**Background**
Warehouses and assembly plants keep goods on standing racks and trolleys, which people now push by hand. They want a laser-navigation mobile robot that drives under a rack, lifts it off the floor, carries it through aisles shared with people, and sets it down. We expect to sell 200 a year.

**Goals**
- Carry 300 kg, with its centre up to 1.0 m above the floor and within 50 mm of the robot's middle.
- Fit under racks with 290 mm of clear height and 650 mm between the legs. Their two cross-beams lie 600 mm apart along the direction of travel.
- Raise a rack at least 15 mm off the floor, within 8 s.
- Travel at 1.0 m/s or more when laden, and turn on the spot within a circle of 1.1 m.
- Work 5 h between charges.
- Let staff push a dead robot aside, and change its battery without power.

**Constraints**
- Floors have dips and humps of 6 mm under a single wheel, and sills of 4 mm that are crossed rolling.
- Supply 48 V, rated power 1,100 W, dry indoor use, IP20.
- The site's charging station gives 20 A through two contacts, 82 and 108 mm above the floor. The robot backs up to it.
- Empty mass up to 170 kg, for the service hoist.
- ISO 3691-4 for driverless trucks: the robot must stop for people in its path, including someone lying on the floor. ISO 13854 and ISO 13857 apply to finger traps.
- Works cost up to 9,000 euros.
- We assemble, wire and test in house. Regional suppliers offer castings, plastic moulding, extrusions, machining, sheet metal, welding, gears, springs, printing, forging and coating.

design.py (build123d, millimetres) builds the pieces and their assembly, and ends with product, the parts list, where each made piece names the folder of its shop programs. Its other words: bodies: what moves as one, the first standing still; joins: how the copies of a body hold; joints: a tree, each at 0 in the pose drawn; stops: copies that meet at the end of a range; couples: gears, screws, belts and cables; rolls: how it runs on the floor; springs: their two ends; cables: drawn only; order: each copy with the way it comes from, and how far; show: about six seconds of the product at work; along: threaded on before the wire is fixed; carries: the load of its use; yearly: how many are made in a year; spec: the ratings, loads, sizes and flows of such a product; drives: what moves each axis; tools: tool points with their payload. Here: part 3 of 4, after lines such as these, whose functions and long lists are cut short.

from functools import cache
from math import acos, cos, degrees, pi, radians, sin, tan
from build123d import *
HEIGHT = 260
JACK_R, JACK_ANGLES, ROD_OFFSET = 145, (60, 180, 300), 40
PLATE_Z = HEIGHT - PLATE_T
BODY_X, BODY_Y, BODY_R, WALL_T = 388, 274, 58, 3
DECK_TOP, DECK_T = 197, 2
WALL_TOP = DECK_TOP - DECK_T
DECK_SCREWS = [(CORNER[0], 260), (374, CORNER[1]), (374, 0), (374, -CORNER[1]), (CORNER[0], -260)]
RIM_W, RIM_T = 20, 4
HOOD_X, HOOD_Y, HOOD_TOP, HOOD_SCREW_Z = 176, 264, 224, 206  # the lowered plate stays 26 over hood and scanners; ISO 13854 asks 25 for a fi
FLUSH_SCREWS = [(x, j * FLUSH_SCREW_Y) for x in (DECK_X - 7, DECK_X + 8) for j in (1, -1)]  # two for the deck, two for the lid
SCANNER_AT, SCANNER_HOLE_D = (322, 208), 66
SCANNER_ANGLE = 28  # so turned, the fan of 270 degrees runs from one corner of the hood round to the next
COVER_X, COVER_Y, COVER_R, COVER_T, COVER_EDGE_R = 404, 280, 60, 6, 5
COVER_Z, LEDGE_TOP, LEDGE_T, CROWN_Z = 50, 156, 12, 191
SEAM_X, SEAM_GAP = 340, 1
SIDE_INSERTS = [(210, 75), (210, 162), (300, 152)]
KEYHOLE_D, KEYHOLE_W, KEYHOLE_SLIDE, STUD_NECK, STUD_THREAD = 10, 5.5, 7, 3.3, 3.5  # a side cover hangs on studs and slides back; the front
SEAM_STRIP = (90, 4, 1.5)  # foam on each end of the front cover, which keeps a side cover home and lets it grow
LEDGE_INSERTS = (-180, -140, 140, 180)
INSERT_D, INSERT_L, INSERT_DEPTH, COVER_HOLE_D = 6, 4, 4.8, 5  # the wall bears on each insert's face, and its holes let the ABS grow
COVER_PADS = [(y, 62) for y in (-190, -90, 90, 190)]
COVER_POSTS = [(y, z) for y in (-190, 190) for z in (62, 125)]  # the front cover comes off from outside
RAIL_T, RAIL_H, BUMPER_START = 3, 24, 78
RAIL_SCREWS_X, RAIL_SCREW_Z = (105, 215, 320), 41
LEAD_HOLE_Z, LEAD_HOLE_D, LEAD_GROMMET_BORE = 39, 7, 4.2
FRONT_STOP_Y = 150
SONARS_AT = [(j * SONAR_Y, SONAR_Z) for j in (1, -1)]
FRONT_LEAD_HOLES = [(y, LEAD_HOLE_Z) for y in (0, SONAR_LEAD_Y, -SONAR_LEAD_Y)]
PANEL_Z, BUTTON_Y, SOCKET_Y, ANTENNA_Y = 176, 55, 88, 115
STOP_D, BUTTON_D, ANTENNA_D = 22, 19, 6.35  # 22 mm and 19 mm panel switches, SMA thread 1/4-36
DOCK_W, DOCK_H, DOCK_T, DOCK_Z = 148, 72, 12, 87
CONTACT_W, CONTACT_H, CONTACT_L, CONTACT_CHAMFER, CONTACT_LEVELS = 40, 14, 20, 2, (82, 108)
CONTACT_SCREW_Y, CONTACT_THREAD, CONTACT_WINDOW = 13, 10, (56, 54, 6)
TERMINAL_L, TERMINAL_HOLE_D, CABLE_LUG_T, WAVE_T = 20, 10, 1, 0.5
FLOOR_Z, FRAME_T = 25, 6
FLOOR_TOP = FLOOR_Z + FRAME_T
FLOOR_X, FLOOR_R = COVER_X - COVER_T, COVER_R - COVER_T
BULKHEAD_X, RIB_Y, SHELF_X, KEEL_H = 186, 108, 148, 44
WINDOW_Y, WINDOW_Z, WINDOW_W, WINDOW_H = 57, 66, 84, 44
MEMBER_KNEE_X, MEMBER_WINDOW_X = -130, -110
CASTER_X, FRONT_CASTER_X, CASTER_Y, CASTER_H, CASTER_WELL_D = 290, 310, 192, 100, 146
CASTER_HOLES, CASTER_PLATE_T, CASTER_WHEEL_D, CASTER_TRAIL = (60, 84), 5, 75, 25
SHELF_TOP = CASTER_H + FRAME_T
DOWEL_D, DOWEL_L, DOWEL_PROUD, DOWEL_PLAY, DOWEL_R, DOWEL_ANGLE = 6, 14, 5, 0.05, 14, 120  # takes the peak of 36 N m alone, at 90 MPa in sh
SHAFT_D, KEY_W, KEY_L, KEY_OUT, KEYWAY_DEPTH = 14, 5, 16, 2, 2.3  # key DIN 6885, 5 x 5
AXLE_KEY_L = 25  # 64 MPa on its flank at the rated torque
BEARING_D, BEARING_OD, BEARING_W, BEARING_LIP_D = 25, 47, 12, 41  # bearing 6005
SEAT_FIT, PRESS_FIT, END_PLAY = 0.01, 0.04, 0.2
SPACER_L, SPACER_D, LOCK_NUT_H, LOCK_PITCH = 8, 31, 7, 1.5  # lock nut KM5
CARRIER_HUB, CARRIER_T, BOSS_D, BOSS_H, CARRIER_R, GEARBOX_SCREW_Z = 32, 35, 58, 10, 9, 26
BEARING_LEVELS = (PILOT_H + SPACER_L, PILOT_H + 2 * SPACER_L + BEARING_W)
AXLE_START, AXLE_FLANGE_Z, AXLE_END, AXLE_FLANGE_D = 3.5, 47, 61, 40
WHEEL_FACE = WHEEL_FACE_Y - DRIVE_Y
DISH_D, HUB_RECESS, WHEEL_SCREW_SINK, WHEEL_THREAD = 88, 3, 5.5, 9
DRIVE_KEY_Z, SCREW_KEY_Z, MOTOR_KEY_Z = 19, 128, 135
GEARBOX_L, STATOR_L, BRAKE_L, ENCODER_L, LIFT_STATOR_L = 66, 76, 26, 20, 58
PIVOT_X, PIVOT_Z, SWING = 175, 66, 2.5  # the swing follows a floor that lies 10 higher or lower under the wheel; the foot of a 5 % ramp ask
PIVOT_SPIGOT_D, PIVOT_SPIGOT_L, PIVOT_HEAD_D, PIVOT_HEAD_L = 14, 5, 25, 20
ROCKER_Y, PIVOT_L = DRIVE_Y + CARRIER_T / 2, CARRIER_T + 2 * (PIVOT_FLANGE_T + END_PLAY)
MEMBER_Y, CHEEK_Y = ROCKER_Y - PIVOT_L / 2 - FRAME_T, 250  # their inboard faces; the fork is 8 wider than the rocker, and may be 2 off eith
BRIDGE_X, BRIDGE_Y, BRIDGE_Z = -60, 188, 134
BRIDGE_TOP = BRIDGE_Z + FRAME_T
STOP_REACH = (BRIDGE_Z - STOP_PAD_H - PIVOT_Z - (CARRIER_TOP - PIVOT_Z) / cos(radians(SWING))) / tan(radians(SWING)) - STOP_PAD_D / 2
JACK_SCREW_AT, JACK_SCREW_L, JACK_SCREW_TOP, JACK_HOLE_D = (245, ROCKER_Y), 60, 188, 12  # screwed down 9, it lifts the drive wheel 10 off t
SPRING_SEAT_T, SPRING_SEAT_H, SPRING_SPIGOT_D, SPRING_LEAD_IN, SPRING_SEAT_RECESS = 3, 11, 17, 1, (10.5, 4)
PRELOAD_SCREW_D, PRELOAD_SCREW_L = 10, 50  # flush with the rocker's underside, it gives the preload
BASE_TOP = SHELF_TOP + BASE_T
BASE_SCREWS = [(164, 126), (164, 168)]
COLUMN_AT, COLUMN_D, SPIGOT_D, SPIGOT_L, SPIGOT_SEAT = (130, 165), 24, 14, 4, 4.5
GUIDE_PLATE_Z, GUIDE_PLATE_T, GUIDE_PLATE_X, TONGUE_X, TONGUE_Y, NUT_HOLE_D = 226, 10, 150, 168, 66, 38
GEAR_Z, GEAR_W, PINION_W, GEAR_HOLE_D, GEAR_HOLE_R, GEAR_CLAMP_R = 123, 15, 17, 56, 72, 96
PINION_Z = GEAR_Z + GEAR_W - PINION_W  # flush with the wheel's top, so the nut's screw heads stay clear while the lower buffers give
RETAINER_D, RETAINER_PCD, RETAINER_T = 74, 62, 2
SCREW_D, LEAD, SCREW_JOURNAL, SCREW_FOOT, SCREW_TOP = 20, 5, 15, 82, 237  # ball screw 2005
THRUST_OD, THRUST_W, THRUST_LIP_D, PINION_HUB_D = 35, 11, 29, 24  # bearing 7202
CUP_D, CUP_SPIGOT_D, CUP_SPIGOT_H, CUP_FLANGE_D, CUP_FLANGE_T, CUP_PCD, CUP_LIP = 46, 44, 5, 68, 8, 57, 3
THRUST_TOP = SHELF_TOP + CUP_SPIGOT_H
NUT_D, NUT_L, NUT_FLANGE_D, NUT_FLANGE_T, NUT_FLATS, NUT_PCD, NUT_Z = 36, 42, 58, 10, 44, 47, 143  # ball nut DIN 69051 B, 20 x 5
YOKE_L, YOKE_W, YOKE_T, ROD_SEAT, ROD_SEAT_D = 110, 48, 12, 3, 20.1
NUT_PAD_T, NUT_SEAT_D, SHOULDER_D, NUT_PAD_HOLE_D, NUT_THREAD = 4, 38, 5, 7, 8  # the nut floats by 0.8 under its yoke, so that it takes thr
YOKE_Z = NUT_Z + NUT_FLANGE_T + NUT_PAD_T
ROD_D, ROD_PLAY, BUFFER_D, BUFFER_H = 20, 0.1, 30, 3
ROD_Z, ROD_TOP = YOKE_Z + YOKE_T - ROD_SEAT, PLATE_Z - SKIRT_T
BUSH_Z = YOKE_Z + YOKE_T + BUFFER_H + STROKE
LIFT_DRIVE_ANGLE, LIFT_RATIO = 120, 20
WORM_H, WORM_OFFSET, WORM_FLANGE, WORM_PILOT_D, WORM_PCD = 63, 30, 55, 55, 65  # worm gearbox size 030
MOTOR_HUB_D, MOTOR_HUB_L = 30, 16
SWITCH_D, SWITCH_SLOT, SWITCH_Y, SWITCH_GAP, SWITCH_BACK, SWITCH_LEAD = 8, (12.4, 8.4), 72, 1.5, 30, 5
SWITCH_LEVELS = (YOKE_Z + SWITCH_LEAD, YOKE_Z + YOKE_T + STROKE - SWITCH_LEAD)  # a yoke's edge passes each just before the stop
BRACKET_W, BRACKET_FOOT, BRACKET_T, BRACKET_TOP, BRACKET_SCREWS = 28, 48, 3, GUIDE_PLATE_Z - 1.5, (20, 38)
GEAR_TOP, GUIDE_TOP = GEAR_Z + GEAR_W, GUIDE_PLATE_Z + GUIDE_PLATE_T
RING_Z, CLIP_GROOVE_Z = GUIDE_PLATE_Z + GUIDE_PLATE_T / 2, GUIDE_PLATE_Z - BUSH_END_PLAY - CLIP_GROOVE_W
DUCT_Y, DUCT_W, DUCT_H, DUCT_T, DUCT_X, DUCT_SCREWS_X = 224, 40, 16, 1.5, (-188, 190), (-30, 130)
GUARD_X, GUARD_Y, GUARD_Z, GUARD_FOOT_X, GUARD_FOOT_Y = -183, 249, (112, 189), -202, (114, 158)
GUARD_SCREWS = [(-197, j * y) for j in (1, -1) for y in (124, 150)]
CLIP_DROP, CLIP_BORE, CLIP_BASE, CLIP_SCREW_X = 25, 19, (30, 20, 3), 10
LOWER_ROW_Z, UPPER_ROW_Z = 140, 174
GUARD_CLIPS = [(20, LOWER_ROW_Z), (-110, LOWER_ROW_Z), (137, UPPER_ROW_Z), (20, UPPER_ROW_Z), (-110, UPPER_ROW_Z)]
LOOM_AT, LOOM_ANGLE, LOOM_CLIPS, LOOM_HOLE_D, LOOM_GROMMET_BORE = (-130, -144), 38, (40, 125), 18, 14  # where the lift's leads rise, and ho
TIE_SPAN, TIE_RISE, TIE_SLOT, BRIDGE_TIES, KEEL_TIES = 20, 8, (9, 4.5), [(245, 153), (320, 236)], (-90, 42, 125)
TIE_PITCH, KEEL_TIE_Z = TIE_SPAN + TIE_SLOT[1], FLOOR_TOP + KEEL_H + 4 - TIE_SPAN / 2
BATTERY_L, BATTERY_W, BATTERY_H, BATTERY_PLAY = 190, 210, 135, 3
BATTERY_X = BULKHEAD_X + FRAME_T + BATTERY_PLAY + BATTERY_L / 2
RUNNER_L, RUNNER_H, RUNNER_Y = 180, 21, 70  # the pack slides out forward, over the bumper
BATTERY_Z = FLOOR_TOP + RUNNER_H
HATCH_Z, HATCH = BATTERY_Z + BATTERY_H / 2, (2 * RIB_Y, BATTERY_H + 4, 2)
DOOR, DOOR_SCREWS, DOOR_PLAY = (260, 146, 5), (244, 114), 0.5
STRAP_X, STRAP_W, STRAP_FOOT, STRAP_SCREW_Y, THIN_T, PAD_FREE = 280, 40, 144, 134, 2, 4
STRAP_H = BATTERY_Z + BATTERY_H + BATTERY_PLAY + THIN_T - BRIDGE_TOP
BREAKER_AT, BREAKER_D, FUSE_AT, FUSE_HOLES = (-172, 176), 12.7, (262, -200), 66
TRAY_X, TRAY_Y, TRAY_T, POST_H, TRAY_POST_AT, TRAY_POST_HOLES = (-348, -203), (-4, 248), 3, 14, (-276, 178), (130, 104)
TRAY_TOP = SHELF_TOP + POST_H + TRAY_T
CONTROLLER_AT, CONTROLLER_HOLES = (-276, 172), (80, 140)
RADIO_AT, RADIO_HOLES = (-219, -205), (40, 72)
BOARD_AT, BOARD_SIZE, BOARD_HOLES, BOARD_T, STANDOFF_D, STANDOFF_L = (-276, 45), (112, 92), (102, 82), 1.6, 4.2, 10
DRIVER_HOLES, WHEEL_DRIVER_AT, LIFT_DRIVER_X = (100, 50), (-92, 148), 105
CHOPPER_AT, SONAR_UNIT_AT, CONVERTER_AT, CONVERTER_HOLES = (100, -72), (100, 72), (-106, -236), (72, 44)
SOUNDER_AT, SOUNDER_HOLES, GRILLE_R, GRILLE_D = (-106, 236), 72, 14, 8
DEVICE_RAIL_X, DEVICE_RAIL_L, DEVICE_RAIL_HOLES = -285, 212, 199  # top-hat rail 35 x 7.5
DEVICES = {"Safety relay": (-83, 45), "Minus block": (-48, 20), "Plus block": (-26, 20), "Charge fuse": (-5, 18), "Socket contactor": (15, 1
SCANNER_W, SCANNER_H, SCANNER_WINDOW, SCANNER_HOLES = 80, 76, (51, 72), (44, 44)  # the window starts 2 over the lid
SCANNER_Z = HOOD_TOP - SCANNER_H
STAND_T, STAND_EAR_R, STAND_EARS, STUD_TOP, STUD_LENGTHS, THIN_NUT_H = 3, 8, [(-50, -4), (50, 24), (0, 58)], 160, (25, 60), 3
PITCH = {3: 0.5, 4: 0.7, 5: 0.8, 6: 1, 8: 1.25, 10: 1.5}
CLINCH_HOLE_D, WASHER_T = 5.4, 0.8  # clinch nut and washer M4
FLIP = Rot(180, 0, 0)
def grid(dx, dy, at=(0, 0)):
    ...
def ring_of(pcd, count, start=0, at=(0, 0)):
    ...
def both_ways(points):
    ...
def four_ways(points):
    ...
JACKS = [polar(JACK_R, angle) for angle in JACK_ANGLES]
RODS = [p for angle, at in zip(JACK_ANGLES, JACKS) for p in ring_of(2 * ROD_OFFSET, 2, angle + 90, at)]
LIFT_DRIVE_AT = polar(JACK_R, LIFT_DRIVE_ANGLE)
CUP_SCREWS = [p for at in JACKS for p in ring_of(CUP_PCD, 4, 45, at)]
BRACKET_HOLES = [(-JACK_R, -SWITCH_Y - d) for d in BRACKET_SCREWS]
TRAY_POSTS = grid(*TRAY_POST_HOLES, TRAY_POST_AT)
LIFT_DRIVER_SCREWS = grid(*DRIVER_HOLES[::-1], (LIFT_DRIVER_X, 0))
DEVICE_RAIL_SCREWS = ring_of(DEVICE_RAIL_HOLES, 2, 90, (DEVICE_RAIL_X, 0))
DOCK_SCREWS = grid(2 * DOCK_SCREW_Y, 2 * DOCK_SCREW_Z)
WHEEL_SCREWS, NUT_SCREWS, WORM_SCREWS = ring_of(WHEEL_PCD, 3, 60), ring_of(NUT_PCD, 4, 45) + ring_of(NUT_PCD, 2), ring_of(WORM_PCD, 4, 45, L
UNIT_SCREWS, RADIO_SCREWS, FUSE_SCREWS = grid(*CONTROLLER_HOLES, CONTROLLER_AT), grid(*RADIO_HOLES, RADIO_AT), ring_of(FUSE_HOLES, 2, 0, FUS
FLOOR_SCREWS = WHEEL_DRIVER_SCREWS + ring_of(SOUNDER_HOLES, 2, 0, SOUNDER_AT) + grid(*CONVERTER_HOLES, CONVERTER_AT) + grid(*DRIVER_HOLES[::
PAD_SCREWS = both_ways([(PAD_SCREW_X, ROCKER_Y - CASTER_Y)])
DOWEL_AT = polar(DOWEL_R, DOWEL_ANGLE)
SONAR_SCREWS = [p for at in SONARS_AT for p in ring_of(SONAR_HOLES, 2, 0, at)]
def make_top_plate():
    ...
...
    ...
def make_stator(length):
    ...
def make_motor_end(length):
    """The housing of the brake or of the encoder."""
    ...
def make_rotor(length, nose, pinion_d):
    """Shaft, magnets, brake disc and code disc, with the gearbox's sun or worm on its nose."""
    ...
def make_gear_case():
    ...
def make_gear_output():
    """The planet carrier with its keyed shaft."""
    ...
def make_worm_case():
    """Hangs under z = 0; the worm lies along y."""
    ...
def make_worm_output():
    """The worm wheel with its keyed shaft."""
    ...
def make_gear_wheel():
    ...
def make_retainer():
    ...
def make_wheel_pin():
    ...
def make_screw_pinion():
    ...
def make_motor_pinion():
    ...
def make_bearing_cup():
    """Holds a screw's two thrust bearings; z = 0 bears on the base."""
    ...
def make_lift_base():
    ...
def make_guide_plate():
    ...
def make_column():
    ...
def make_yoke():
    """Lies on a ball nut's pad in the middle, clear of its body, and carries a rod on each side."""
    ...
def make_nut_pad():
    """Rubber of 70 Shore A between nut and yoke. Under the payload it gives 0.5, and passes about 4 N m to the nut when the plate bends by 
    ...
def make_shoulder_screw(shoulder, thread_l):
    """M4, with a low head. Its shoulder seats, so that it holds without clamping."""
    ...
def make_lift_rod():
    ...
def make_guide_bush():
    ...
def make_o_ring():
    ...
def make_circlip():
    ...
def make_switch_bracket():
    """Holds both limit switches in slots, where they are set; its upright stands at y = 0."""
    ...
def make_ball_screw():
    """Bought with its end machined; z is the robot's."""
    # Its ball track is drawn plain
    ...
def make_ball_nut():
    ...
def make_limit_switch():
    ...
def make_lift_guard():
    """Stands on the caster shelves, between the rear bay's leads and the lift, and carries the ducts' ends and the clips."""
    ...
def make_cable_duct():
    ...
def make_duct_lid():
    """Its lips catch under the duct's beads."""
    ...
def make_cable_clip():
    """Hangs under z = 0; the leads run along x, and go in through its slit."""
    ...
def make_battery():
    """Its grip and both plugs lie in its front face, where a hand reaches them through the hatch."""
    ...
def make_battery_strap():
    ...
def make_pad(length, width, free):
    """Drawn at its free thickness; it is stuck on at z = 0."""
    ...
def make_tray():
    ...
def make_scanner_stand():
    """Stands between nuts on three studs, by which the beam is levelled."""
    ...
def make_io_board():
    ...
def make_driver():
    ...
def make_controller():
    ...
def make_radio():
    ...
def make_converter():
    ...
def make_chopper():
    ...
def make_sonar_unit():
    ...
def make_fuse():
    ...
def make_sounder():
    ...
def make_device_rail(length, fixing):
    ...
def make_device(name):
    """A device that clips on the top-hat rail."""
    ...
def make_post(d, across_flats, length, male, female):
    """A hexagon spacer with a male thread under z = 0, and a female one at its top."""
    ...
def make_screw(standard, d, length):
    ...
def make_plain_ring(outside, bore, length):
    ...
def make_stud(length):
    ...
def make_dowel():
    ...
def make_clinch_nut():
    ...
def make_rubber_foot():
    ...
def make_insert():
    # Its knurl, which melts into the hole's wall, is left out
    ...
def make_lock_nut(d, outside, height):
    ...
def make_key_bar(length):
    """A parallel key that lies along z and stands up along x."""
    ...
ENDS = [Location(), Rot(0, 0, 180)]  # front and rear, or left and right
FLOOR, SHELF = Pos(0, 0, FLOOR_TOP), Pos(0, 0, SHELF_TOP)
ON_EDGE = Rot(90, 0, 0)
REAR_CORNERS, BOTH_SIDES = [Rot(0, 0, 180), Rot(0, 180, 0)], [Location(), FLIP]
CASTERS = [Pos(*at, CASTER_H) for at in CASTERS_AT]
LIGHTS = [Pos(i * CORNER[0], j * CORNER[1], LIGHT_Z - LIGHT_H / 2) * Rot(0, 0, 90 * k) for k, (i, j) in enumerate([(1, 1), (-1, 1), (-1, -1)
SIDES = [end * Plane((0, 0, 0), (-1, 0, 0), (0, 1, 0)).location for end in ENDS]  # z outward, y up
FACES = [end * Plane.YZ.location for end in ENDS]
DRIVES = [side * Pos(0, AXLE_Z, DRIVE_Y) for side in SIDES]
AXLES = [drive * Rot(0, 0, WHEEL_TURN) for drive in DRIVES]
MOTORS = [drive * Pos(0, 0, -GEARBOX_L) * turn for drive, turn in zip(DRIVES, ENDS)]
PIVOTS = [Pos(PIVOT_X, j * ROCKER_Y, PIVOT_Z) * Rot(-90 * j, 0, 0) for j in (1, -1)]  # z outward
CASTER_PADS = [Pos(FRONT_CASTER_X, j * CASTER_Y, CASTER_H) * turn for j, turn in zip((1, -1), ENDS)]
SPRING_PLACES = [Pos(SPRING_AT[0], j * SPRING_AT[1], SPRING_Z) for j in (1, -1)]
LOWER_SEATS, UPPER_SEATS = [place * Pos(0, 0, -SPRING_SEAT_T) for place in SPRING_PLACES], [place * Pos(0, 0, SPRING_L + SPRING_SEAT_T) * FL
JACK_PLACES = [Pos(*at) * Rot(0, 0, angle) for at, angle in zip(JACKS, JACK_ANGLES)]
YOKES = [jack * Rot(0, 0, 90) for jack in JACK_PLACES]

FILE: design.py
WORM = Pos(*LIFT_DRIVE_AT, GUIDE_PLATE_Z)
LIFT_SHAFT = Pos(*LIFT_DRIVE_AT) * Rot(0, 0, LIFT_DRIVE_ANGLE)
LIFT_MOTOR = WORM * Pos(WORM_OFFSET, -WORM_FLANGE, -WORM_H / 2) * Rot(-90, 0, 0)
SWITCHES = [Pos(-JACK_R, -SWITCH_Y, z) * Rot(-90, 0, 0) for z in SWITCH_LEVELS]
SCANNERS = [end * Pos(*SCANNER_AT) * Rot(0, 0, SCANNER_ANGLE + 90) for end in ENDS]
BOARD_Z = TRAY_TOP - TRAY_T + STANDOFF_L
THRUST_LEVELS = (THRUST_TOP - 2 * THRUST_W, THRUST_TOP - THRUST_W)
BATTERY_DOOR, BREAKER = FACES[0] * Pos(0, HATCH_Z, BODY_X), FACES[0] * Pos(*BREAKER_AT, BODY_X)
BAY_PADS = [Plane((x, 0, CASTER_H - 6), (0, 1, 0), (i, 0, 0)).location for x, i in ((BULKHEAD_X + FRAME_T, 1), (BODY_X, -1))]
SLIDE_STRIPS = [
    *[Plane((BATTERY_X, j * RIB_Y, HATCH_Z), (1, 0, 0), (0, -j, 0)).location for j in (1, -1)],
    Plane((STRAP_X, 0, BRIDGE_TOP + STRAP_H - THIN_T), (0, 1, 0), (0, 0, -1)).location,
]


def panel(y, z=PANEL_Z, out=0):
    return FACES[1] * Pos(-y, z, BODY_X + out)


def up(z):
    return Pos(0, 0, z)


def spots(points, z, frames=(Location(),), turn=Location()):
    return [frame * Pos(*p, z) * turn for frame in frames for p in points]


def key_place(d, z):
    return Pos(d / 2 + KEY_OUT - KEY_W, 0, z)


SIDE_FIXINGS = spots(both_ways(SIDE_INSERTS), BODY_Y, SIDES, FLIP)
LEDGE_FIXINGS = spots([(y, LEDGE_TOP - LEDGE_T / 2) for y in LEDGE_INSERTS], BODY_X, FACES[1:], FLIP)
STOP_BUTTONS = [panel(0), FACES[0] * Pos(FRONT_STOP_Y, PANEL_Z, BODY_X)]
DUCTS = spots([(0, j * DUCT_Y) for j in (1, -1)], BRIDGE_TOP)
CLIPS = [Pos(*LOOM_AT, GUIDE_PLATE_Z) * Rot(0, 0, LOOM_ANGLE) * Pos(s, 0) for s in LOOM_CLIPS] + spots(GUARD_CLIPS, GUARD_X, FACES[:1])
TIES = [Pos(x, j * y, BRIDGE_Z) for j, (x, y) in zip((1, -1), BRIDGE_TIES)] + spots([(x, FRAME_T / 2) for x in KEEL_TIES], KEEL_TIE_Z, turn=ON_EDGE)
TERMINALS = [panel(0, z, DOCK_T) * FLIP * turn for z, turn in zip(CONTACT_LEVELS, ENDS)]

if __name__ == "__main__":
    inner_ring, outer_ring = make_plain_ring(32, BEARING_D, BEARING_W), make_plain_ring(BEARING_OD, 32.1, BEARING_W)
    thrust_inner, thrust_outer = make_plain_ring(25, SCREW_JOURNAL, THRUST_W), make_plain_ring(THRUST_OD, 25.1, THRUST_W)
    lock_nut, key_bar = make_lock_nut(BEARING_D, 38, LOCK_NUT_H), make_key_bar(KEY_L)
    brake, encoder = make_motor_end(BRAKE_L), make_motor_end(ENCODER_L)
    driver, inner_spacer, buffer = make_driver(), make_inner_spacer(), make_plain_ring(BUFFER_D, ROD_D + 2 * ROD_PLAY, BUFFER_H)
    panel_nut = make_panel_nut(BUTTON_D, 22, 4)

    def copies(piece, places):
        return [place * piece for place in places]

    def on_rail(name):
        return Pos(DEVICE_RAIL_X, DEVICES[name][0], FLOOR_TOP) * make_device(name)

    def screws(standard, d, length, places):
        return copies(make_screw(standard, d, length), places)

    assembly = Compound(children=[
        up(FLOOR_Z) * make_floor(),  # Floor
        FLOOR * ON_EDGE * make_keel(),  # Keel
        Pos(-BULKHEAD_X - FRAME_T / 2, 0, FLOOR_TOP) * FACES[0] * make_bulkhead(),  # Bulkhead
        Pos(BULKHEAD_X + FRAME_T / 2, 0, FLOOR_TOP) * FACES[0] * make_front_bulkhead(),  # Front bulkhead
        *copies(make_side_member(), spots([(0, j * (MEMBER_Y + FRAME_T / 2)) for j in (1, -1)], FLOOR_TOP, turn=ON_EDGE)),  # Side member
        *copies(make_pivot_cheek(), spots([(CHEEK_SLOT[0], j * CHEEK_SLOT[1]) for j in (1, -1)], FLOOR_TOP, turn=ON_EDGE)),  # Pivot cheek
        *copies(make_pivot_pad(), spots([(0, 0)], -PIVOT_L / 2 - FRAME_T, PIVOTS, FLIP)),  # Pivot pad
        *copies(make_rib(), spots([(0, j * (RIB_Y + FRAME_T / 2)) for j in (1, -1)], FLOOR_TOP, ENDS[1:], ON_EDGE)),  # Rib
        *copies(make_front_rib(), spots([(0, j * (RIB_Y + FRAME_T / 2)) for j in (1, -1)], FLOOR_TOP, turn=ON_EDGE)),  # Front rib
        *copies(make_battery_runner(), spots([(BATTERY_X, j * RUNNER_Y) for j in (1, -1)], FLOOR_TOP, turn=ON_EDGE)),  # Battery runner
        *copies(make_caster_shelf(), [up(CASTER_H + FRAME_T / 2) * corner for corner in REAR_CORNERS]),  # Caster shelf
        up(CASTER_H) * make_lift_ledge(),  # Lift ledge
        *copies(make_rocker_bridge(), [up(BRIDGE_Z + FRAME_T / 2) * side for side in BOTH_SIDES]),  # Rocker bridge
        ENDS[0] * make_front_wall(),  # Front wall
        ENDS[1] * make_rear_wall(),  # Rear wall
        *copies(make_rim(), spots([(0, 0)], WALL_TOP - RIM_T, ENDS)),  # Rim
        *copies(make_grommet(), spots([(i * (BULKHEAD_X + FRAME_T / 2), j * WINDOW_Y) for i, j in ((-1, 1), (-1, -1), (1, 1))], WINDOW_Z, turn=FACES[0]) + spots([(MEMBER_WINDOW_X, j * (MEMBER_Y + FRAME_T / 2)) for j in (1, -1)], WINDOW_Z, turn=ON_EDGE)),  # Grommet
        *copies(make_round_grommet(LEAD_HOLE_D, LEAD_GROMMET_BORE, WALL_T), spots(FRONT_LEAD_HOLES, BODY_X, FACES[:1]) + [panel(0, LEAD_HOLE_Z)]),  # Lead grommet
        *copies(make_caster_plate(), CASTERS),  # Caster plate
        *copies(make_caster_fork(), CASTERS),  # Caster fork
        *copies(make_caster_wheels(), [caster * Pos(CASTER_AXLE) * ON_EDGE for caster in CASTERS]),  # Caster wheels
        *screws("ISO4762", 6, 12, spots(grid(*CASTER_HOLES), -CASTER_PLATE_T, CASTERS, FLIP)),  # Caster screw
        DRIVES[0] * make_mirrored_carrier(),  # Mirrored carrier
        DRIVES[1] * make_carrier(),  # Carrier
        *copies(make_caster_pad(), CASTER_PADS),  # Caster pad
        *screws("ISO10642", 8, 20, spots(PAD_SCREWS, 0, CASTER_PADS, FLIP)),  # Caster pad screw
        *copies(outer_ring, [drive * up(z) for drive in DRIVES for z in BEARING_LEVELS]),  # Axle bearing outer
        *copies(inner_ring, [drive * up(z) for drive in DRIVES for z in BEARING_LEVELS]),  # Axle bearing inner
        *copies(make_outer_spacer(), [drive * up(z - SPACER_L + END_PLAY) for drive in DRIVES for z in BEARING_LEVELS]),  # Outer spacer
        *copies(inner_spacer, [drive * up(BEARING_LEVELS[1] - SPACER_L) for drive in DRIVES] + [up(BASE_TOP)]),  # Inner spacer
        *copies(make_axle(), AXLES),  # Axle
        *copies(lock_nut, [axle * up(BEARING_LEVELS[0]) * FLIP for axle in AXLES] + [up(GEAR_TOP)]),  # Lock nut
        *copies(make_gear_case(), DRIVES),  # Gear case
        *copies(make_gear_output(), AXLES),  # Gear output
        *copies(make_stator(STATOR_L), MOTORS),  # Wheel stator
        *copies(make_rotor(STATOR_L, GEARBOX_L - 23, 14), MOTORS),  # Wheel rotor
        *copies(brake, spots([(0, 0)], -STATOR_L, MOTORS)),  # Wheel brake
        *copies(encoder, spots([(0, 0)], -STATOR_L - BRAKE_L, MOTORS)),  # Wheel encoder
        *screws("ISO4762", 5, 35, spots(FLANGE_SCREWS, GEARBOX_SCREW_Z, DRIVES)),  # Gearbox screw
        *copies(make_key_bar(AXLE_KEY_L), [axle * key_place(SHAFT_D, DRIVE_KEY_Z) for axle in AXLES]),  # Axle key
        *copies(key_bar, [jack * key_place(SCREW_JOURNAL, SCREW_KEY_Z) for jack in JACK_PLACES] + [LIFT_SHAFT * key_place(SHAFT_D, MOTOR_KEY_Z)]),  # Parallel key
        *copies(make_dowel(), spots([DOWEL_AT], AXLE_END + DOWEL_PROUD - DOWEL_L, AXLES)),  # Wheel dowel
        *copies(make_wheel_hub(), spots([(0, 0)], WHEEL_FACE, AXLES)),  # Wheel hub
        *copies(make_tyre(), spots([(0, 0)], WHEEL_FACE, AXLES)),  # Tyre
        *screws("ISO4762", 5, 12, spots(WHEEL_SCREWS, WHEEL_FACE - WHEEL_SCREW_SINK, AXLES)),  # Wheel screw
        *copies(make_pivot_bush(), [pivot * turn * up(CARRIER_T / 2) for pivot in PIVOTS for turn in BOTH_SIDES]),  # Pivot bush
        *copies(make_pivot_sleeve(), spots([(0, 0)], -PIVOT_L / 2, PIVOTS)),  # Pivot sleeve
        *screws("ISO4762", 8, 80, spots([(0, 0)], PIVOT_L / 2 + PIVOT_HEAD_L, PIVOTS)),  # Pivot bolt
        *copies(make_rocker_buffer(), spots([(PIVOT_X + i * STOP_REACH, j * ROCKER_Y) for j in (1, -1) for i in (-1, 1)], BRIDGE_Z)),  # Rocker buffer
        *copies(make_rocker_spring(), SPRING_PLACES),  # Rocker spring
        *copies(make_spring_seat(), LOWER_SEATS + UPPER_SEATS),  # Spring seat
        *screws("ISO4762", 5, 16, spots([(0, 0)], SPRING_SEAT_H, UPPER_SEATS)),  # Spring seat screw
        *screws("ISO4026", PRELOAD_SCREW_D, PRELOAD_SCREW_L, spots([(0, 0)], SPRING_SEAT_RECESS[1] - PRELOAD_SCREW_L, LOWER_SEATS, FLIP)),  # Preload screw
        *screws("ISO4026", 10, JACK_SCREW_L, spots([(JACK_SCREW_AT[0], j * JACK_SCREW_AT[1]) for j in (1, -1)], JACK_SCREW_TOP)),  # Jack screw
        *copies(make_cable_tie(), TIES),  # Cable tie
        make_lift_guard(),  # Lift guard
        *screws("ISO7380", 4, 8, spots(GUARD_SCREWS, SHELF_TOP + THIN_T)),  # Guard screw
        FACES[0] * Pos(LOOM_AT[1], LOWER_ROW_Z, GUARD_X + THIN_T) * make_round_grommet(LOOM_HOLE_D, LOOM_GROMMET_BORE, THIN_T),  # Guard grommet
        *copies(make_cable_duct(), DUCTS),  # Cable duct
        *screws("ISO7380", 4, 6, spots([(x, 0) for x in DUCT_SCREWS_X], DUCT_T, DUCTS)),  # Duct screw
        *copies(make_duct_lid(), DUCTS),  # Duct lid
        SHELF * make_lift_base(),  # Lift base
        *screws("ISO4762", 6, 20, spots(four_ways(BASE_SCREWS), BASE_TOP)),  # Base screw
        SHELF * make_wheel_pin(),  # Wheel pin
        up(GEAR_Z) * make_gear_wheel(),  # Gear wheel
        up(GEAR_TOP - BEARING_W) * outer_ring,  # Gear bearing outer
        up(GEAR_TOP - BEARING_W) * inner_ring,  # Gear bearing inner
        up(GEAR_TOP) * make_retainer(),  # Retainer
        *screws("ISO4762", 4, 12, spots(ring_of(RETAINER_PCD, 3), GEAR_TOP + RETAINER_T)),  # Retainer screw
        *copies(make_bearing_cup(), spots(JACKS, SHELF_TOP)),  # Bearing cup
        *screws("ISO4762", 5, 16, spots(CUP_SCREWS, SHELF_TOP - CUP_FLANGE_T, turn=FLIP)),  # Cup screw
        *copies(thrust_outer, [jack * up(z) for jack in JACK_PLACES for z in THRUST_LEVELS]),  # Thrust bearing outer
        *copies(thrust_inner, [jack * up(z) for jack in JACK_PLACES for z in THRUST_LEVELS]),  # Thrust bearing inner
        *copies(make_ball_screw(), JACK_PLACES),  # Ball screw
        *copies(make_screw_pinion(), spots([(0, 0)], PINION_Z, JACK_PLACES)),  # Screw pinion
        *copies(make_lock_nut(SCREW_JOURNAL, 25, 5), spots([(0, 0)], THRUST_LEVELS[0], JACK_PLACES, FLIP)),  # Screw lock nut
        *copies(make_ball_nut(), spots([(0, 0)], NUT_Z, YOKES)),  # Ball nut
        *copies(make_nut_pad(), spots([(0, 0)], NUT_Z + NUT_FLANGE_T, YOKES)),  # Nut pad
        *copies(make_yoke(), spots([(0, 0)], YOKE_Z, YOKES)),  # Yoke
        *copies(make_shoulder_screw(NUT_FLANGE_T + NUT_PAD_T, NUT_THREAD), spots(NUT_SCREWS, NUT_Z, YOKES, FLIP)),  # Nut screw
        *copies(make_lift_rod(), spots(RODS, ROD_Z)),  # Lift rod
        *screws("ISO4762", 8, 25, spots(RODS, YOKE_Z, turn=FLIP)),  # Rod screw
        *copies(buffer, spots(RODS, YOKE_Z + YOKE_T) + spots(RODS, ROD_TOP - BUFFER_H)),  # Lift buffer
        *copies(make_column(), spots(four_ways([COLUMN_AT]), BASE_TOP)),  # Column
        *screws("ISO7380", 8, 20, spots(four_ways([COLUMN_AT]), SHELF_TOP, turn=FLIP) + spots(four_ways([COLUMN_AT]), GUIDE_TOP)),  # Column screw
        up(GUIDE_PLATE_Z) * make_guide_plate(),  # Guide plate
        *copies(make_guide_bush(), spots(RODS, BUSH_Z)),  # Guide bush
        *copies(make_o_ring(), spots(RODS, RING_Z)),  # Bush ring
        *copies(make_circlip(), spots(RODS, CLIP_GROOVE_Z)),  # Circlip
        *copies(make_cable_clip(), CLIPS),  # Cable clip
        *screws("ISO7380", 3, 8, spots([(CLIP_SCREW_X, 0)], -CLIP_BASE[2], CLIPS, FLIP)),  # Clip screw
        WORM * make_worm_case(),  # Worm case
        LIFT_SHAFT * up(GUIDE_PLATE_Z) * make_worm_output(),  # Worm output
        LIFT_MOTOR * make_stator(LIFT_STATOR_L),  # Lift stator
        LIFT_MOTOR * make_rotor(LIFT_STATOR_L, WORM_FLANGE + 10, 16),  # Lift rotor
        LIFT_MOTOR * up(-LIFT_STATOR_L) * brake,  # Lift brake
        LIFT_MOTOR * up(-LIFT_STATOR_L - BRAKE_L) * encoder,  # Lift encoder
        *screws("ISO7380", 6, 20, spots(WORM_SCREWS, GUIDE_TOP)),  # Worm screw
        LIFT_SHAFT * up(PINION_Z) * make_motor_pinion(),  # Motor pinion
        *screws("ISO4026", 5, 8, [LIFT_SHAFT * Location((-SHAFT_D / 2 - 8, 0, PINION_Z + PINION_W + MOTOR_HUB_L / 2), (0, -90, 0))]),  # Set screw
        Pos(-JACK_R, -SWITCH_Y, BASE_TOP) * make_switch_bracket(),  # Switch bracket
        *screws("ISO4762", 5, 12, spots(BRACKET_HOLES, BASE_TOP + BRACKET_T)),  # Bracket screw
        *copies(make_limit_switch(), SWITCHES),  # Limit switch
        *copies(make_panel_nut(SWITCH_D, 13, 4), spots([(0, 0)], -BRACKET_T - 4, SWITCHES)),  # Limit nut
        *copies(driver, [Pos(WHEEL_DRIVER_AT[0], j * WHEEL_DRIVER_AT[1], FLOOR_TOP) * turn for j, turn in zip((1, -1), ENDS)] + [Pos(LIFT_DRIVER_X, 0, GUIDE_PLATE_Z) * Rot(0, 0, 90) * FLIP]),  # Servo driver
        *screws("ISO4762", 4, 8, spots(FLOOR_SCREWS, FLOOR_TOP + 3)),  # Floor screw
        *screws("ISO4762", 4, 12, spots(LIFT_DRIVER_SCREWS, GUIDE_PLATE_Z - 3, turn=FLIP)),  # Lift driver screw
        Pos(*SOUNDER_AT, FLOOR_TOP) * make_sounder(),  # Sounder
        Pos(*CONVERTER_AT, FLOOR_TOP) * make_converter(),  # Converter
        Pos(*CHOPPER_AT, FLOOR_TOP) * make_chopper(),  # Brake chopper
        Pos(*SONAR_UNIT_AT, FLOOR_TOP) * make_sonar_unit(),  # Sonar unit
        *copies(make_sonar(), spots(SONARS_AT, BODY_X, FACES[:1])),  # Sonar
        *screws("ISO7380", 3, 6, spots(SONAR_SCREWS, BODY_X + 3, FACES[:1])),  # Sonar screw
        Pos(DEVICE_RAIL_X, 0, FLOOR_TOP) * make_device_rail(DEVICE_RAIL_L, DEVICE_RAIL_HOLES),  # Device rail
        *screws("ISO7380", 4, 6, spots(DEVICE_RAIL_SCREWS, FLOOR_TOP + 1)),  # Device rail screw
        Pos(*FUSE_AT, BRIDGE_TOP) * make_fuse(),  # Fuse
        BREAKER * make_breaker(),  # Breaker
        BREAKER * make_panel_nut(BREAKER_D, 16, 3),  # Breaker nut
        on_rail("Charge fuse"),  # Charge fuse
        on_rail("Socket contactor"),  # Socket contactor
        on_rail("Charge contactor"),  # Charge contactor
        on_rail("Minus block"),  # Minus block
        on_rail("Plus block"),  # Plus block
        on_rail("Drive contactor"),  # Drive contactor
        on_rail("Precharge relay"),  # Precharge relay
        on_rail("Safety relay"),  # Safety relay
        *copies(make_post(5, 9, POST_H, FRAME_T, 9), spots(TRAY_POSTS, SHELF_TOP)),  # Tray post
        up(TRAY_TOP - TRAY_T) * make_tray(),  # Tray
        *screws("ISO7380", 5, 10, spots(TRAY_POSTS, TRAY_TOP)),  # Tray screw
        *copies(make_clinch_nut(), spots(UNIT_SCREWS, TRAY_TOP - TRAY_T, turn=FLIP)),  # Clinch nut
        Pos(*CONTROLLER_AT, TRAY_TOP) * make_controller(),  # Controller
        Pos(*RADIO_AT, SHELF_TOP) * make_radio(),  # Radio
        *screws("ISO7380", 4, 8, spots(UNIT_SCREWS, TRAY_TOP + 3) + spots(RADIO_SCREWS, SHELF_TOP + 3) + spots(FUSE_SCREWS, BRIDGE_TOP + 3)),  # Unit screw
        *copies(make_plain_ring(STANDOFF_D, 3, STANDOFF_L), spots(grid(*BOARD_HOLES, BOARD_AT), TRAY_TOP - TRAY_T)),  # Standoff
        Pos(*BOARD_AT, BOARD_Z) * make_io_board(),  # IO board
        *screws("ISO7380", 3, 8, spots(grid(*BOARD_HOLES, BOARD_AT), BOARD_Z + BOARD_T)),  # Board screw
        Pos(BATTERY_X, 0, BATTERY_Z) * make_battery(),  # Battery
        BATTERY_DOOR * make_battery_door(),  # Battery door
        *screws("ISO7380", 4, 6, spots(grid(*DOOR_SCREWS), THIN_T, [BATTERY_DOOR])),  # Door screw
        Pos(STRAP_X, 0, BRIDGE_TOP) * make_battery_strap(),  # Battery strap
        *copies(make_pad(120, 10, BATTERY_PLAY), SLIDE_STRIPS),  # Slide strip
        *copies(make_pad(120, 10, PAD_FREE), BAY_PADS),  # Bay pad

        *copies(make_scanner_stand(), spots([(0, 0)], SCANNER_Z - STAND_T, SCANNERS)),  # Scanner stand
        *screws("ISO7380", 5, 8, spots([(STRAP_X, j * STRAP_SCREW_Y) for j in (1, -1)], BRIDGE_TOP + THIN_T)),  # Strap screw
        *copies(make_stud(STUD_LENGTHS[0]), spots(STAND_EARS, STUD_TOP, SCANNERS[:1])),  # Front stand stud
        *copies(make_stud(STUD_LENGTHS[1]), spots(STAND_EARS, STUD_TOP, SCANNERS[1:])),  # Rear stand stud
        *copies(make_panel_nut(6, 10, THIN_NUT_H), spots(STAND_EARS, SCANNER_Z - STAND_T, SCANNERS, FLIP) + spots(STAND_EARS, SCANNER_Z, SCANNERS)),  # Levelling nut
        *copies(make_scanner(), spots([(0, 0)], SCANNER_Z, SCANNERS)),  # Laser scanner
        *screws("ISO4762", 3, 8, spots(grid(*SCANNER_HOLES), SCANNER_Z - STAND_T, SCANNERS, FLIP)),  # Scanner screw
        panel(0, DOCK_Z) * make_contact_plate(),  # Contact plate
        *screws("ISO10642", 4, 20, spots(DOCK_SCREWS, DOCK_T, [panel(0, DOCK_Z)])),  # Contact plate screw
        *copies(make_panel_nut(4, 7, 5), spots(DOCK_SCREWS, -WALL_T, [panel(0, DOCK_Z)], FLIP)),  # Contact plate nut
        *copies(make_charging_contact(), [panel(0, z, DOCK_T) for z in CONTACT_LEVELS]),  # Charging contact
        *screws("ISO4762", 5, 20, [panel(y, z) * FLIP for z in CONTACT_LEVELS for y in (CONTACT_SCREW_Y, -CONTACT_SCREW_Y)]),  # Contact screw
        *copies(make_post(5, 8, TERMINAL_L, 8, 10), TERMINALS),  # Terminal post
        *copies(make_cable_lug(), spots([(0, 0)], TERMINAL_L, TERMINALS)),  # Cable lug
        *copies(make_plain_ring(10, 5.3, WAVE_T), spots([(0, 0)], TERMINAL_L + CABLE_LUG_T, TERMINALS)),  # Terminal washer
        *screws("ISO4762", 5, 10, spots([(0, 0)], TERMINAL_L + CABLE_LUG_T + WAVE_T, TERMINALS)),  # Terminal screw
        *copies(make_stop_button(), STOP_BUTTONS),  # Stop button
        *copies(make_stop_knob(), STOP_BUTTONS),  # Stop knob
        *copies(make_panel_nut(STOP_D, 25, 5), spots([(0, 0)], -WALL_T - 5, STOP_BUTTONS)),  # Stop button nut
        *copies(make_button(), [panel(BUTTON_Y), panel(-BUTTON_Y)]),  # Push button
        *copies(make_button_cap(), [panel(BUTTON_Y), panel(-BUTTON_Y)]),  # Button cap
        panel(-SOCKET_Y) * make_key_switch(),  # Key switch
        panel(-SOCKET_Y) * make_key(),  # Key
        panel(-SOCKET_Y) * make_key_fob(),  # Key fob
        panel(SOCKET_Y) * make_charge_socket(),  # Charge socket
        panel(SOCKET_Y) * make_socket_insert(),  # Socket insert
        panel(SOCKET_Y) * make_dust_cap(),  # Dust cap
        *copies(panel_nut, [panel(y, out=-WALL_T - 4) for y in (BUTTON_Y, -BUTTON_Y, SOCKET_Y, -SOCKET_Y)]),  # Panel nut
        *copies(make_antenna_socket(), [panel(ANTENNA_Y), panel(-ANTENNA_Y)]),  # Antenna socket
        *copies(make_panel_nut(ANTENNA_D, 9, 2.5), [panel(ANTENNA_Y), panel(-ANTENNA_Y)]),  # Antenna nut
        *copies(make_antenna(), [panel(ANTENNA_Y) * ENDS[1], panel(-ANTENNA_Y)]),  # Antenna
        *copies(make_light_lens(), LIGHTS),  # Light lens
        *copies(make_light_strip(), LIGHTS),  # Light strip
        *copies(make_bumper_rail(), ENDS),  # Bumper rail
        *screws("ISO10642", 3, 6, spots(both_ways([(x, RAIL_SCREW_Z) for x in RAIL_SCREWS_X]), BODY_Y + RAIL_T, SIDES)),  # Rail screw
        *copies(make_bumper(), ENDS),  # Bumper
        *copies(make_side_cover(), spots([(0, 0)], BODY_Y, SIDES)),  # Side cover
        *copies(make_wheel_guard(), spots([(0, 0)], BODY_Y + COVER_T, SIDES)),  # Wheel guard
        ENDS[0] * make_front_cover(),  # Front cover
        ENDS[1] * make_rear_cover(),  # Rear cover
        up(LEDGE_TOP - LEDGE_T) * make_front_ledge(),  # Front ledge
        *copies(make_pad(*SEAM_STRIP), [Location((SEAM_X, j * (BODY_Y + COVER_T / 2), (COVER_Z + LEDGE_TOP - LEDGE_T) / 2), (0, -90, 0)) for j in (1, -1)]),  # Seam strip
        ENDS[1] * up(LEDGE_TOP - LEDGE_T) * make_cover_ledge(),  # Cover ledge
        *copies(make_insert(), SIDE_FIXINGS + LEDGE_FIXINGS),  # Cover insert
        *copies(make_shoulder_screw(STUD_NECK, STUD_THREAD), [place * up(STUD_NECK) for place in SIDE_FIXINGS]),  # Cover stud
        *copies(make_plain_ring(9, 4.3, WASHER_T), [place * up(WALL_T) for place in LEDGE_FIXINGS] + spots(COVER_POSTS, COVER_X, FACES[:1])),  # Cover washer
        *screws("ISO7380", 4, 8, [place * up(WALL_T + WASHER_T) for place in LEDGE_FIXINGS]),  # Cover screw
        *copies(make_rubber_foot(), spots(COVER_PADS, BODY_X, FACES[1:], FLIP)),  # Cover pad
        *copies(make_post(4, 7, FLOOR_X - BODY_X, 6, 7), spots(COVER_POSTS, BODY_X, FACES[:1])),  # Cover post
        *screws("ISO7380", 4, 12, spots(COVER_POSTS, COVER_X + WASHER_T, FACES[:1])),  # Front cover screw
        up(WALL_TOP) * make_deck(),  # Deck
        up(WALL_TOP) * make_front_lid(),  # Front lid
        ENDS[1] * up(WALL_TOP) * make_deck_lid(),  # Deck lid
        *copies(make_hole_plug(), spots([(JACK_SCREW_AT[0], j * JACK_SCREW_AT[1]) for j in (1, -1)], DECK_TOP)),  # Hole plug
        *screws("ISO7380", 4, 6, spots(DECK_SCREWS, DECK_TOP, ENDS)),  # Deck screw
        *screws("ISO7380", 4, 5, spots([(0, HOOD_SCREW_Z)], HOOD_Y, SIDES)),  # Hood screw
        *screws("ISO10642", 3, 6, spots(FLUSH_SCREWS, DECK_TOP, ENDS)),  # Flush screw
        *copies(make_hood(), ENDS),  # Hood
        up(PLATE_Z) * make_skirt(),  # Skirt
        up(PLATE_Z) * make_top_plate(),  # Top plate
        *screws("ISO10642", 8, 25, spots(RODS, HEIGHT)),  # Plate screw
    ])


def made(name, material, finish, **more):
    return {name: {"folder": name.lower().replace(" ", "_"), "material": material, "finish": finish, **more}}


def bought(name, what, finish=None, grams=None, material=None, **more):
    return {name: {"bought": what, **{k: v for k, v in dict(finish=finish, grams=grams, material=material).items() if v}, **more}}


def thread(male, d, start, end, at=(0, 0), pitch=None):
    return {"male": male, "d": d, "pitch": pitch or PITCH[d], "from": [*at, start], "to": [*at, end]}


def n(name, *numbers):
    return [f"{name}-{k}" for k in numbers or [1]]


def span(name, first, last):
    return n(name, *range(first, last + 1))


def put(copies, way=None, travel=60, **more):
    return {"put": copies, **({"from": list(way), "travel": travel} if way else {}), **more}


def group(name, *steps):
    return {"group": name, "steps": list(steps)}


def point(place, *local):
    return [round(v, 3) for v in (place * Pos(*local or (0, 0, 0))).position]


def way(place, *local):
    return [round(b - a, 3) for a, b in zip(point(place), point(place, *local or (0, 0, 1)))]


ABOVE, BELOW, AHEAD, BEHIND = (0, 0, 1), (0, 0, -1), (1, 0, 0), (-1, 0, 0)
STEEL, BLACK, SILVER, ZINC = "mild steel S235", "#1b1b1c paint", "#b4b5b7 paint", "zinc steel"
WHEEL_MOTOR = "servo gearmotor 48 V 400 W 3000 rpm, planetary gearbox 15:1, 24 V brake, encoder 2500 lines"
LIFT_GEARMOTOR = "servo gearmotor 48 V 200 W 3000 rpm, worm gearbox 030 20:1, 24 V brake, encoder 2500 lines"
BALL_SCREW = "ball screw set SFU 2005-3 with flanged nut, end machined"
CASTER = "twin-wheel swivel castor 75 mm, 200 kg"
THRUST_BEARING = "angular contact ball bearing 7202 B, 15 x 35 x 11"
STOP_SWITCH = "emergency stop button 22 mm, two NC contacts, 24 V"
BUTTON = "push button switch 19 mm, 24 V"
KEY_SWITCH = "key switch 19 mm, 48 V, with key, ring and fob"
SOCKET = "touch-proof female charging socket 19 mm, 60 V 20 A, with pilot contact, a pair of contacts that the plug bridges, and dust cap"

PIECES = {
    **made("Floor", STEEL, BLACK),
    **made("Keel", STEEL, BLACK),
    **made("Bulkhead", STEEL, BLACK),
    **made("Front bulkhead", STEEL, BLACK),
    **made("Side member", STEEL, BLACK),
    **made("Pivot cheek", STEEL, BLACK),
    **made("Rib", STEEL, BLACK),
    **made("Front rib", STEEL, BLACK),
    **made("Battery runner", STEEL, BLACK),
    **made("Caster shelf", STEEL, BLACK),
    **made("Lift ledge", STEEL, BLACK),
    **made("Rocker bridge", STEEL, BLACK),
    **made("Front wall", STEEL, BLACK),
    **made("Rear wall", STEEL, BLACK),
    **made("Rim", STEEL, BLACK),
    **made("Deck", "steel DC01", BLACK),
    **made("Deck lid", "steel DC01", BLACK),
    **made("Front lid", "steel DC01", BLACK),
    **made("Battery door", "steel DC01", BLACK),
    **made("Hood", "steel DC01", BLACK),
    **made("Skirt", "steel DC01", BLACK),
    **made("Top plate", STEEL, "#7d7a77 paint"),
    **made("Side cover", "ABS", SILVER),
    **made("Wheel guard", "ABS", SILVER),
    **made("Front cover", "ABS", SILVER),
    **made("Rear cover", "ABS", SILVER),
    **made("Cover ledge", "ABS", SILVER),
    **made("Front ledge", "ABS", SILVER),
    **made("Light lens", "acrylic", "#8dffb8 plastic"),
    **made("Bumper rail", "aluminium 5052-H32", BLACK),
    **made("Contact plate", "phenolic laminate", "#8f8a7e plastic"),
    **made("Charging contact", "brass C360", "brass"),
    **made("Carrier", "aluminium 6061-T6", "aluminium"),
    **made("Mirrored carrier", "aluminium 6061-T6", "aluminium"),
    **made("Caster pad", STEEL, ZINC),
    **made("Axle", "steel C45", "blackened steel", threads=[thread(True, BEARING_D, AXLE_START, BEARING_LEVELS[0] - 0.5, pitch=LOCK_PITCH)]),
    **made("Inner spacer", "steel C45", "blackened steel"),
    **made("Outer spacer", "steel C45", "blackened steel"),
    **made("Wheel hub", "aluminium 6061-T6", "aluminium"),
    **made("Tyre", "TPU", "#2a2826 plastic"),
    **made("Pivot sleeve", "steel C45", "steel"),
    **made("Lift base", STEEL, ZINC),
    **made("Wheel pin", "steel C45", "blackened steel"),
    **made("Gear wheel", "steel C45", "blackened steel"),
    **made("Retainer", STEEL, ZINC),
    **made("Bearing cup", "steel C45", "blackened steel"),
    **made("Screw pinion", "steel C45", "blackened steel"),
    **made("Motor pinion", "steel C45", "blackened steel"),
    **made("Yoke", STEEL, ZINC),
    **made("Nut pad", "rubber NBR", "black rubber"),
    **made("Lift rod", "hardened shaft steel", "steel"),
    **made("Column", "free-cutting steel 11SMnPb30", "blackened steel"),
    **made("Guide plate", "aluminium 6061-T6", "aluminium"),
    **made("Guide bush", "phosphor bronze", "bronze"),
    **made("Switch bracket", STEEL, ZINC),
    **made("Tray", "aluminium 5052-H32", "aluminium"),
    **made("Battery strap", "steel DC01", ZINC),
    **made("Scanner stand", STEEL, ZINC),
    **made("IO board", "FR4", "green plastic"),
    **made("Pivot pad", STEEL, BLACK),
    **made("Lift guard", "steel DC01", ZINC),
    **made("Rocker spring", "spring steel", "blackened steel"),
    **made("Spring seat", "free-cutting steel 11SMnPb30", "blackened steel"),
    **bought("Grommet", "oblong edge grommet 84 x 44 for 6 mm plate", "black rubber", 12, "rubber EPDM"),
    **bought("Lead grommet", "cable grommet 4 x 7 for 3 mm sheet", "black rubber", 1, "rubber EPDM"),
    **bought("Guard grommet", "cable grommet 14 x 18 for 2 mm sheet", "black rubber", 2, "rubber EPDM"),
    **bought("Caster plate", CASTER, ZINC, 500, "steel"),
    **bought("Caster fork", CASTER, ZINC, 500, "steel"),
    **bought("Caster wheels", CASTER, "#5b5f63 plastic", 500, "polyurethane"),
    **bought("Pivot bush", "oil-filled sintered bronze flanged bush ISO 2795, 20 x 26 x 16", "bronze", 28, "sintered bronze"),
    **bought("Axle bearing outer", "BEARING 6005"),
    **bought("Axle bearing inner", "BEARING 6005"),
    **bought("Gear bearing outer", "BEARING 6005"),
    **bought("Gear bearing inner", "BEARING 6005"),
    **bought("Thrust bearing outer", THRUST_BEARING, "steel", 28, "steel"),
    **bought("Thrust bearing inner", THRUST_BEARING, "steel", 18, "steel"),
    **bought("Lock nut", "lock nut KM5, M25 x 1.5", "steel", 28, "steel", threads=[thread(False, BEARING_D, 0, LOCK_NUT_H, pitch=LOCK_PITCH)]),
    **bought("Screw lock nut", "lock nut KM2, M15 x 1", "steel", 10, "steel", threads=[thread(False, SCREW_JOURNAL, 0, 5, pitch=1)]),
    **bought("Parallel key", "parallel key DIN 6885 A 5 x 5 x 16", "steel", 3, "steel"),
    **bought("Axle key", "parallel key DIN 6885 A 5 x 5 x 25", "steel", 5, "steel"),
    **bought("Gear case", WHEEL_MOTOR, "aluminium", 750, "steel", threads=[thread(False, 5, 0, -10, p) for p in FLANGE_SCREWS]),
    **bought("Gear output", WHEEL_MOTOR, "steel", 400, "steel"),
    **bought("Wheel stator", WHEEL_MOTOR, "#26282b paint", 950, "aluminium"),
    **bought("Wheel rotor", WHEEL_MOTOR, "steel", 400, "steel"),
    **bought("Wheel brake", WHEEL_MOTOR, "aluminium", 400, "steel"),
    **bought("Wheel encoder", WHEEL_MOTOR, "black plastic", 80, "PA6-GF30"),
    **bought("Worm case", LIFT_GEARMOTOR, "#3c62a8 paint", 850, "aluminium", threads=[thread(False, 6, 0, -12, p) for p in ring_of(WORM_PCD, 4, 45)]),
    **bought("Worm output", LIFT_GEARMOTOR, "steel", 350, "steel"),
    **bought("Lift stator", LIFT_GEARMOTOR, "#26282b paint", 650, "aluminium"),
    **bought("Lift rotor", LIFT_GEARMOTOR, "steel", 330, "steel"),
    **bought("Lift brake", LIFT_GEARMOTOR, "aluminium", 400, "steel"),
    **bought("Lift encoder", LIFT_GEARMOTOR, "black plastic", 80, "PA6-GF30"),
    **bought("Ball screw", BALL_SCREW, "steel", 300, "steel", threads=[thread(True, SCREW_JOURNAL, SCREW_FOOT, THRUST_LEVELS[0], pitch=1)]),
    **bought("Ball nut", BALL_SCREW, "steel", 320, "steel"),
    **bought("Rocker buffer", "self-adhesive urethane buffer 25 x 6", "#d9a520 plastic", 3, "polyurethane"),
    **bought("Lift buffer", "self-adhesive urethane buffer ring 20 x 30 x 3, 90 Shore A", "#d9a520 plastic", 2, "polyurethane"),
    **bought("Limit switch", "inductive proximity switch M8, 24 V, range 3 mm", "nickel", 15, "brass", threads=[thread(True, SWITCH_D, 5 - SWITCH_BACK, 0, pitch=1)]),
    **bought("Limit nut", "thin nut M8 x 1", "nickel", 3, "brass", threads=[thread(False, SWITCH_D, 0, 4, pitch=1)]),
    **bought("Servo driver", "servo driver 48 V, 15 A, 40 A peak, CANopen, with two-channel STO, quick-stop input, 24 V logic input and separately fed brake output", "#2f3338 paint", 350, "aluminium"),
    **bought("Brake chopper", "brake chopper for 48 V, switching at 60 V, with resistor 3 ohm, 1 kJ a stop", "aluminium", 380, "aluminium"),
    **bought("Controller", "navigation controller 24 V 15 W with inertial sensor, CAN, RS485 and Ethernet", "#3a4a5e paint", 700, "aluminium"),
    **bought("Radio", "dual-band Wi-Fi client 5 W, powered over Ethernet", "#8b9096 paint", 180, "aluminium"),
    **bought("Laser scanner", "safety laser scanner 270 degrees, PL d, 24 V 4 W, with two OSSD outputs, field inputs and Ethernet", "#141416 plastic", 450, "aluminium", threads=[thread(False, 3, 0, 8, p) for p in grid(*SCANNER_HOLES)]),
    **bought("Sonar", "transducer for a safety ultrasonic sensor unit, 103 kHz, with lead", "black plastic", 25, "PBT-GF30"),
    **bought("Sonar unit", "safety ultrasonic sensor unit for two transducers, PL d, 24 V 3 W, with two OSSD outputs", "#e8c020 paint", 250, "aluminium"),
    **bought("Sounder", "voice sounder 24 V 3 W", "black plastic", 90, "ABS"),
    **bought("Battery", "LiFePO4 battery pack 48 V 20 Ah, 60 A peak, with BMS protection, thermistor and grip", "#2560b0 paint", 11500, "steel"),
    **bought("Slide strip", "self-adhesive hard felt strip 120 x 10 x 3", "grey felt", 2, "felt"),
    **bought("Hole plug", "blind rubber grommet for a hole of 12", "black rubber", 1, "rubber"),
    **bought("Bay pad", "self-adhesive foam strip 120 x 10 x 4", "black rubber", 1, "foam"),
    **bought("Seam strip", "self-adhesive foam strip 90 x 4 x 1.5", "black rubber", 0.1, "foam"),
    **bought("Cable tie", "cable tie 3.6 x 140", "black plastic", 1, "PA6", flexible=True),
    **bought("Cable clip", "screw-on stand-off cable clip 19", "black plastic", 3, "PA6"),
    **bought("Cable duct", "cable duct 40 x 16, cut to 378", "#9da0a2 plastic", 48, "PVC"),
    **bought("Duct lid", "snap-on lid for a cable duct 40 x 16, cut to 369", "#9da0a2 plastic", 30, "PVC"),
    **bought("Circlip", "circlip DIN 471 30 x 1.5", "blackened steel", 3, "spring steel", flexible=True),
    **bought("Device rail", "top-hat rail 35 x 7.5", ZINC, 70, "steel"),
    **bought("Fuse", "blade fuse 40 A 80 V DC in a covered holder", "black plastic", 50, "PA6 V0"),
    **bought("Breaker", "panel-mount toggle circuit breaker and main switch, 32 A 80 V DC", "black plastic", 70, "PA6 V0", threads=[thread(True, BREAKER_D, -WALL_T, 6, pitch=0.794)]),
    **bought("Breaker nut", "panel nut 1/2-32", "nickel", 3, "brass", threads=[thread(False, BREAKER_D, 0, 3, pitch=0.794)]),
    **bought("Charge fuse", "fuse 25 A 80 V DC in a rail holder", "#d8d8d2 plastic", 70, "PA6 V0"),
    **bought("Socket contactor", "contactor 25 A 60 V DC, coil 24 V, with auxiliary contact", "#9da0a2 plastic", 130, "PA6 V0"),
    **bought("Charge contactor", "contactor 25 A 60 V DC, coil 24 V", "#9da0a2 plastic", 130, "PA6 V0"),
    **bought("Drive contactor", "two-pole contactor 63 A 60 V DC, coil 24 V, with mirror contact", "#9da0a2 plastic", 260, "PA6 V0"),
    **bought("Precharge relay", "two-pole precharge relay 60 V DC with resistor 22 ohm, coil 24 V", "#9da0a2 plastic", 90, "PA6 V0"),
    **bought("Minus block", "distribution terminal block 80 A", "#2a58b8 plastic", 70, "PA6 V0"),
    **bought("Plus block", "distribution terminal block 80 A, with one way fused at 4 A", "#c0281e plastic", 70, "PA6 V0"),
    **bought("Converter", "potted DC-DC converter 48 V to 24 V, 100 W, with input fuse and remote input", "aluminium", 280, "aluminium"),
    **bought("Safety relay", "configurable two-channel safety relay 24 V, PL e, with OSSD, contact-strip and speed inputs and delayed outputs", "#f0c814 plastic", 320, "PA6 V0"),
    **bought("Tray post", "hexagon spacer M5 x 14, male and female", "nickel", 8, "brass", threads=[thread(True, 5, 0, -FRAME_T), thread(False, 5, POST_H, POST_H - 9)]),
    **bought("Cover post", "hexagon spacer M4 x 10, male and female", ZINC, 3, "steel", threads=[thread(True, 4, 0, -6), thread(False, 4, FLOOR_X - BODY_X, FLOOR_X - BODY_X - 7)]),
    **bought("Terminal post", "brass hexagon spacer M5 x 20, male and female", "brass", 9, "brass", threads=[thread(True, 5, 0, -8), thread(False, 5, TERMINAL_L, TERMINAL_L - 10)]),
    **bought("Cable lug", "crimp ring lug 4 mm2, M5", "nickel", 2, "copper"),
    **bought("Stop button", STOP_SWITCH, "#e8c020 plastic", 40, "PA6 V0", threads=[thread(True, STOP_D, 0, -14, pitch=1)]),
    **bought("Stop knob", STOP_SWITCH, "#c01820 plastic", 8, "PC"),
    **bought("Stop button nut", "panel nut M22 x 1", "nickel", 6, "brass", threads=[thread(False, STOP_D, 0, 5, pitch=1)]),
    **bought("Push button", BUTTON, "#c8a830 plastic", 22, "PA6 V0", threads=[thread(True, BUTTON_D, 0, -14, pitch=1)]),
    **bought("Button cap", BUTTON, "#e8c838 plastic", 3, "PC"),
    **bought("Key switch", KEY_SWITCH, "chrome", 45, "brass", threads=[thread(True, BUTTON_D, 0, -14, pitch=1)]),
    **bought("Key", KEY_SWITCH, "chrome", 9, "brass"),
    **bought("Key fob", KEY_SWITCH, "black plastic", 5, "ABS"),
    **bought("Charge socket", SOCKET, "chrome", 35, "brass", threads=[thread(True, BUTTON_D, 0, -14, pitch=1)]),
    **bought("Socket insert", SOCKET, "black plastic", 2, "PBT-GF30 V0"),
    **bought("Dust cap", SOCKET, "black rubber", 5, "rubber EPDM"),
    **bought("Panel nut", "panel nut M19 x 1", "nickel", 4, "brass", threads=[thread(False, BUTTON_D, 0, 4, pitch=1)]),
    **bought("Antenna socket", "SMA bulkhead socket", "brass", 5, "brass", threads=[thread(True, ANTENNA_D, 0, 12, pitch=0.706)]),
    **bought("Antenna nut", "SMA panel nut 1/4-36", "brass", 1, "brass", threads=[thread(False, ANTENNA_D, 0, 2.5, pitch=0.706)]),
    **bought("Antenna", "dual-band knuckle antenna, SMA", "black plastic", 14, "TPE", threads=[thread(False, ANTENNA_D, 5, 13, pitch=0.706)]),
    **bought("Light strip", "self-adhesive LED strip, green and red, 24 V 1 W", "white plastic", 4, "silicone"),
    **bought("Bumper", "self-adhesive rubber safety edge 17 x 9 with contact strip, 24 V", "#353332 rubber", 170, "rubber EPDM"),
    **bought("Clinch nut", "CLINCH M4"),
    **bought("Cover pad", "FOOT 20x10"),
    **bought("Cover washer", "ISO7089 M4"),
    **bought("Bush ring", "ORING 26x3"),
    **bought("Wheel dowel", "ISO2338 6x14"),
    **bought("Terminal washer", "DIN137 M5"),
    **bought("Levelling nut", "ISO4035 M6"),
    **bought("Contact plate nut", "ISO10511 M4"),
    **bought("Standoff", "STANDOFF M3x10"),
    **bought("Cover insert", "heat-set insert M4 x 4, knurl 6.4, for a hole of 6", "brass", 0.6, "brass", threads=[thread(False, 4, 0, -INSERT_L)]),
    **bought("Caster screw", "ISO4762 M6x12"),
    **bought("Caster pad screw", "ISO10642 M8x20"),
    **bought("Pivot bolt", "ISO4762 M8x80"),
    **bought("Jack screw", "ISO4026 M10x60"),
    **bought("Preload screw", "ISO4026 M10x50"),
    **bought("Spring seat screw", "ISO4762 M5x16"),
    **bought("Gearbox screw", "ISO4762 M5x35"),
    **bought("Wheel screw", "ISO4762 M5x12", "blackened steel"),
    **bought("Base screw", "ISO4762 M6x20"),
    **bought("Retainer screw", "ISO4762 M4x12"),
    **bought("Cup screw", "ISO4762 M5x16"),
    **bought("Nut screw", "low-head shoulder screw 5 x 14, M4", "blackened steel", 4, "steel", threads=[thread(True, 4, -NUT_FLANGE_T - NUT_PAD_T, -NUT_FLANGE_T - NUT_PAD_T - NUT_THREAD)]),
    **bought("Cover stud", "keyhole stud M4 for 3 mm sheet, head 9, neck 5", ZINC, 2, "steel", threads=[thread(True, 4, -STUD_NECK, -STUD_NECK - STUD_THREAD)]),
    **bought("Rod screw", "ISO4762 M8x25"),
    **bought("Column screw", "ISO7380 M8x20"),
    **bought("Worm screw", "ISO7380 M6x20"),
    **bought("Set screw", "ISO4026 M5x8"),
    **bought("Bracket screw", "ISO4762 M5x12"),
    **bought("Floor screw", "ISO4762 M4x8"),
    **bought("Lift driver screw", "ISO4762 M4x12"),
    **bought("Device rail screw", "ISO7380 M4x6"),
    **bought("Tray screw", "ISO7380 M5x10"),
    **bought("Unit screw", "ISO7380 M4x8"),
    **bought("Board screw", "ISO7380 M3x8"),
    **bought("Strap screw", "ISO7380 M5x8"),
    **bought("Guard screw", "ISO7380 M4x8"),
    **bought("Duct screw", "ISO7380 M4x6"),
    **bought("Clip screw", "ISO7380 M3x8"),
    **bought("Sonar screw", "ISO7380 M3x6"),
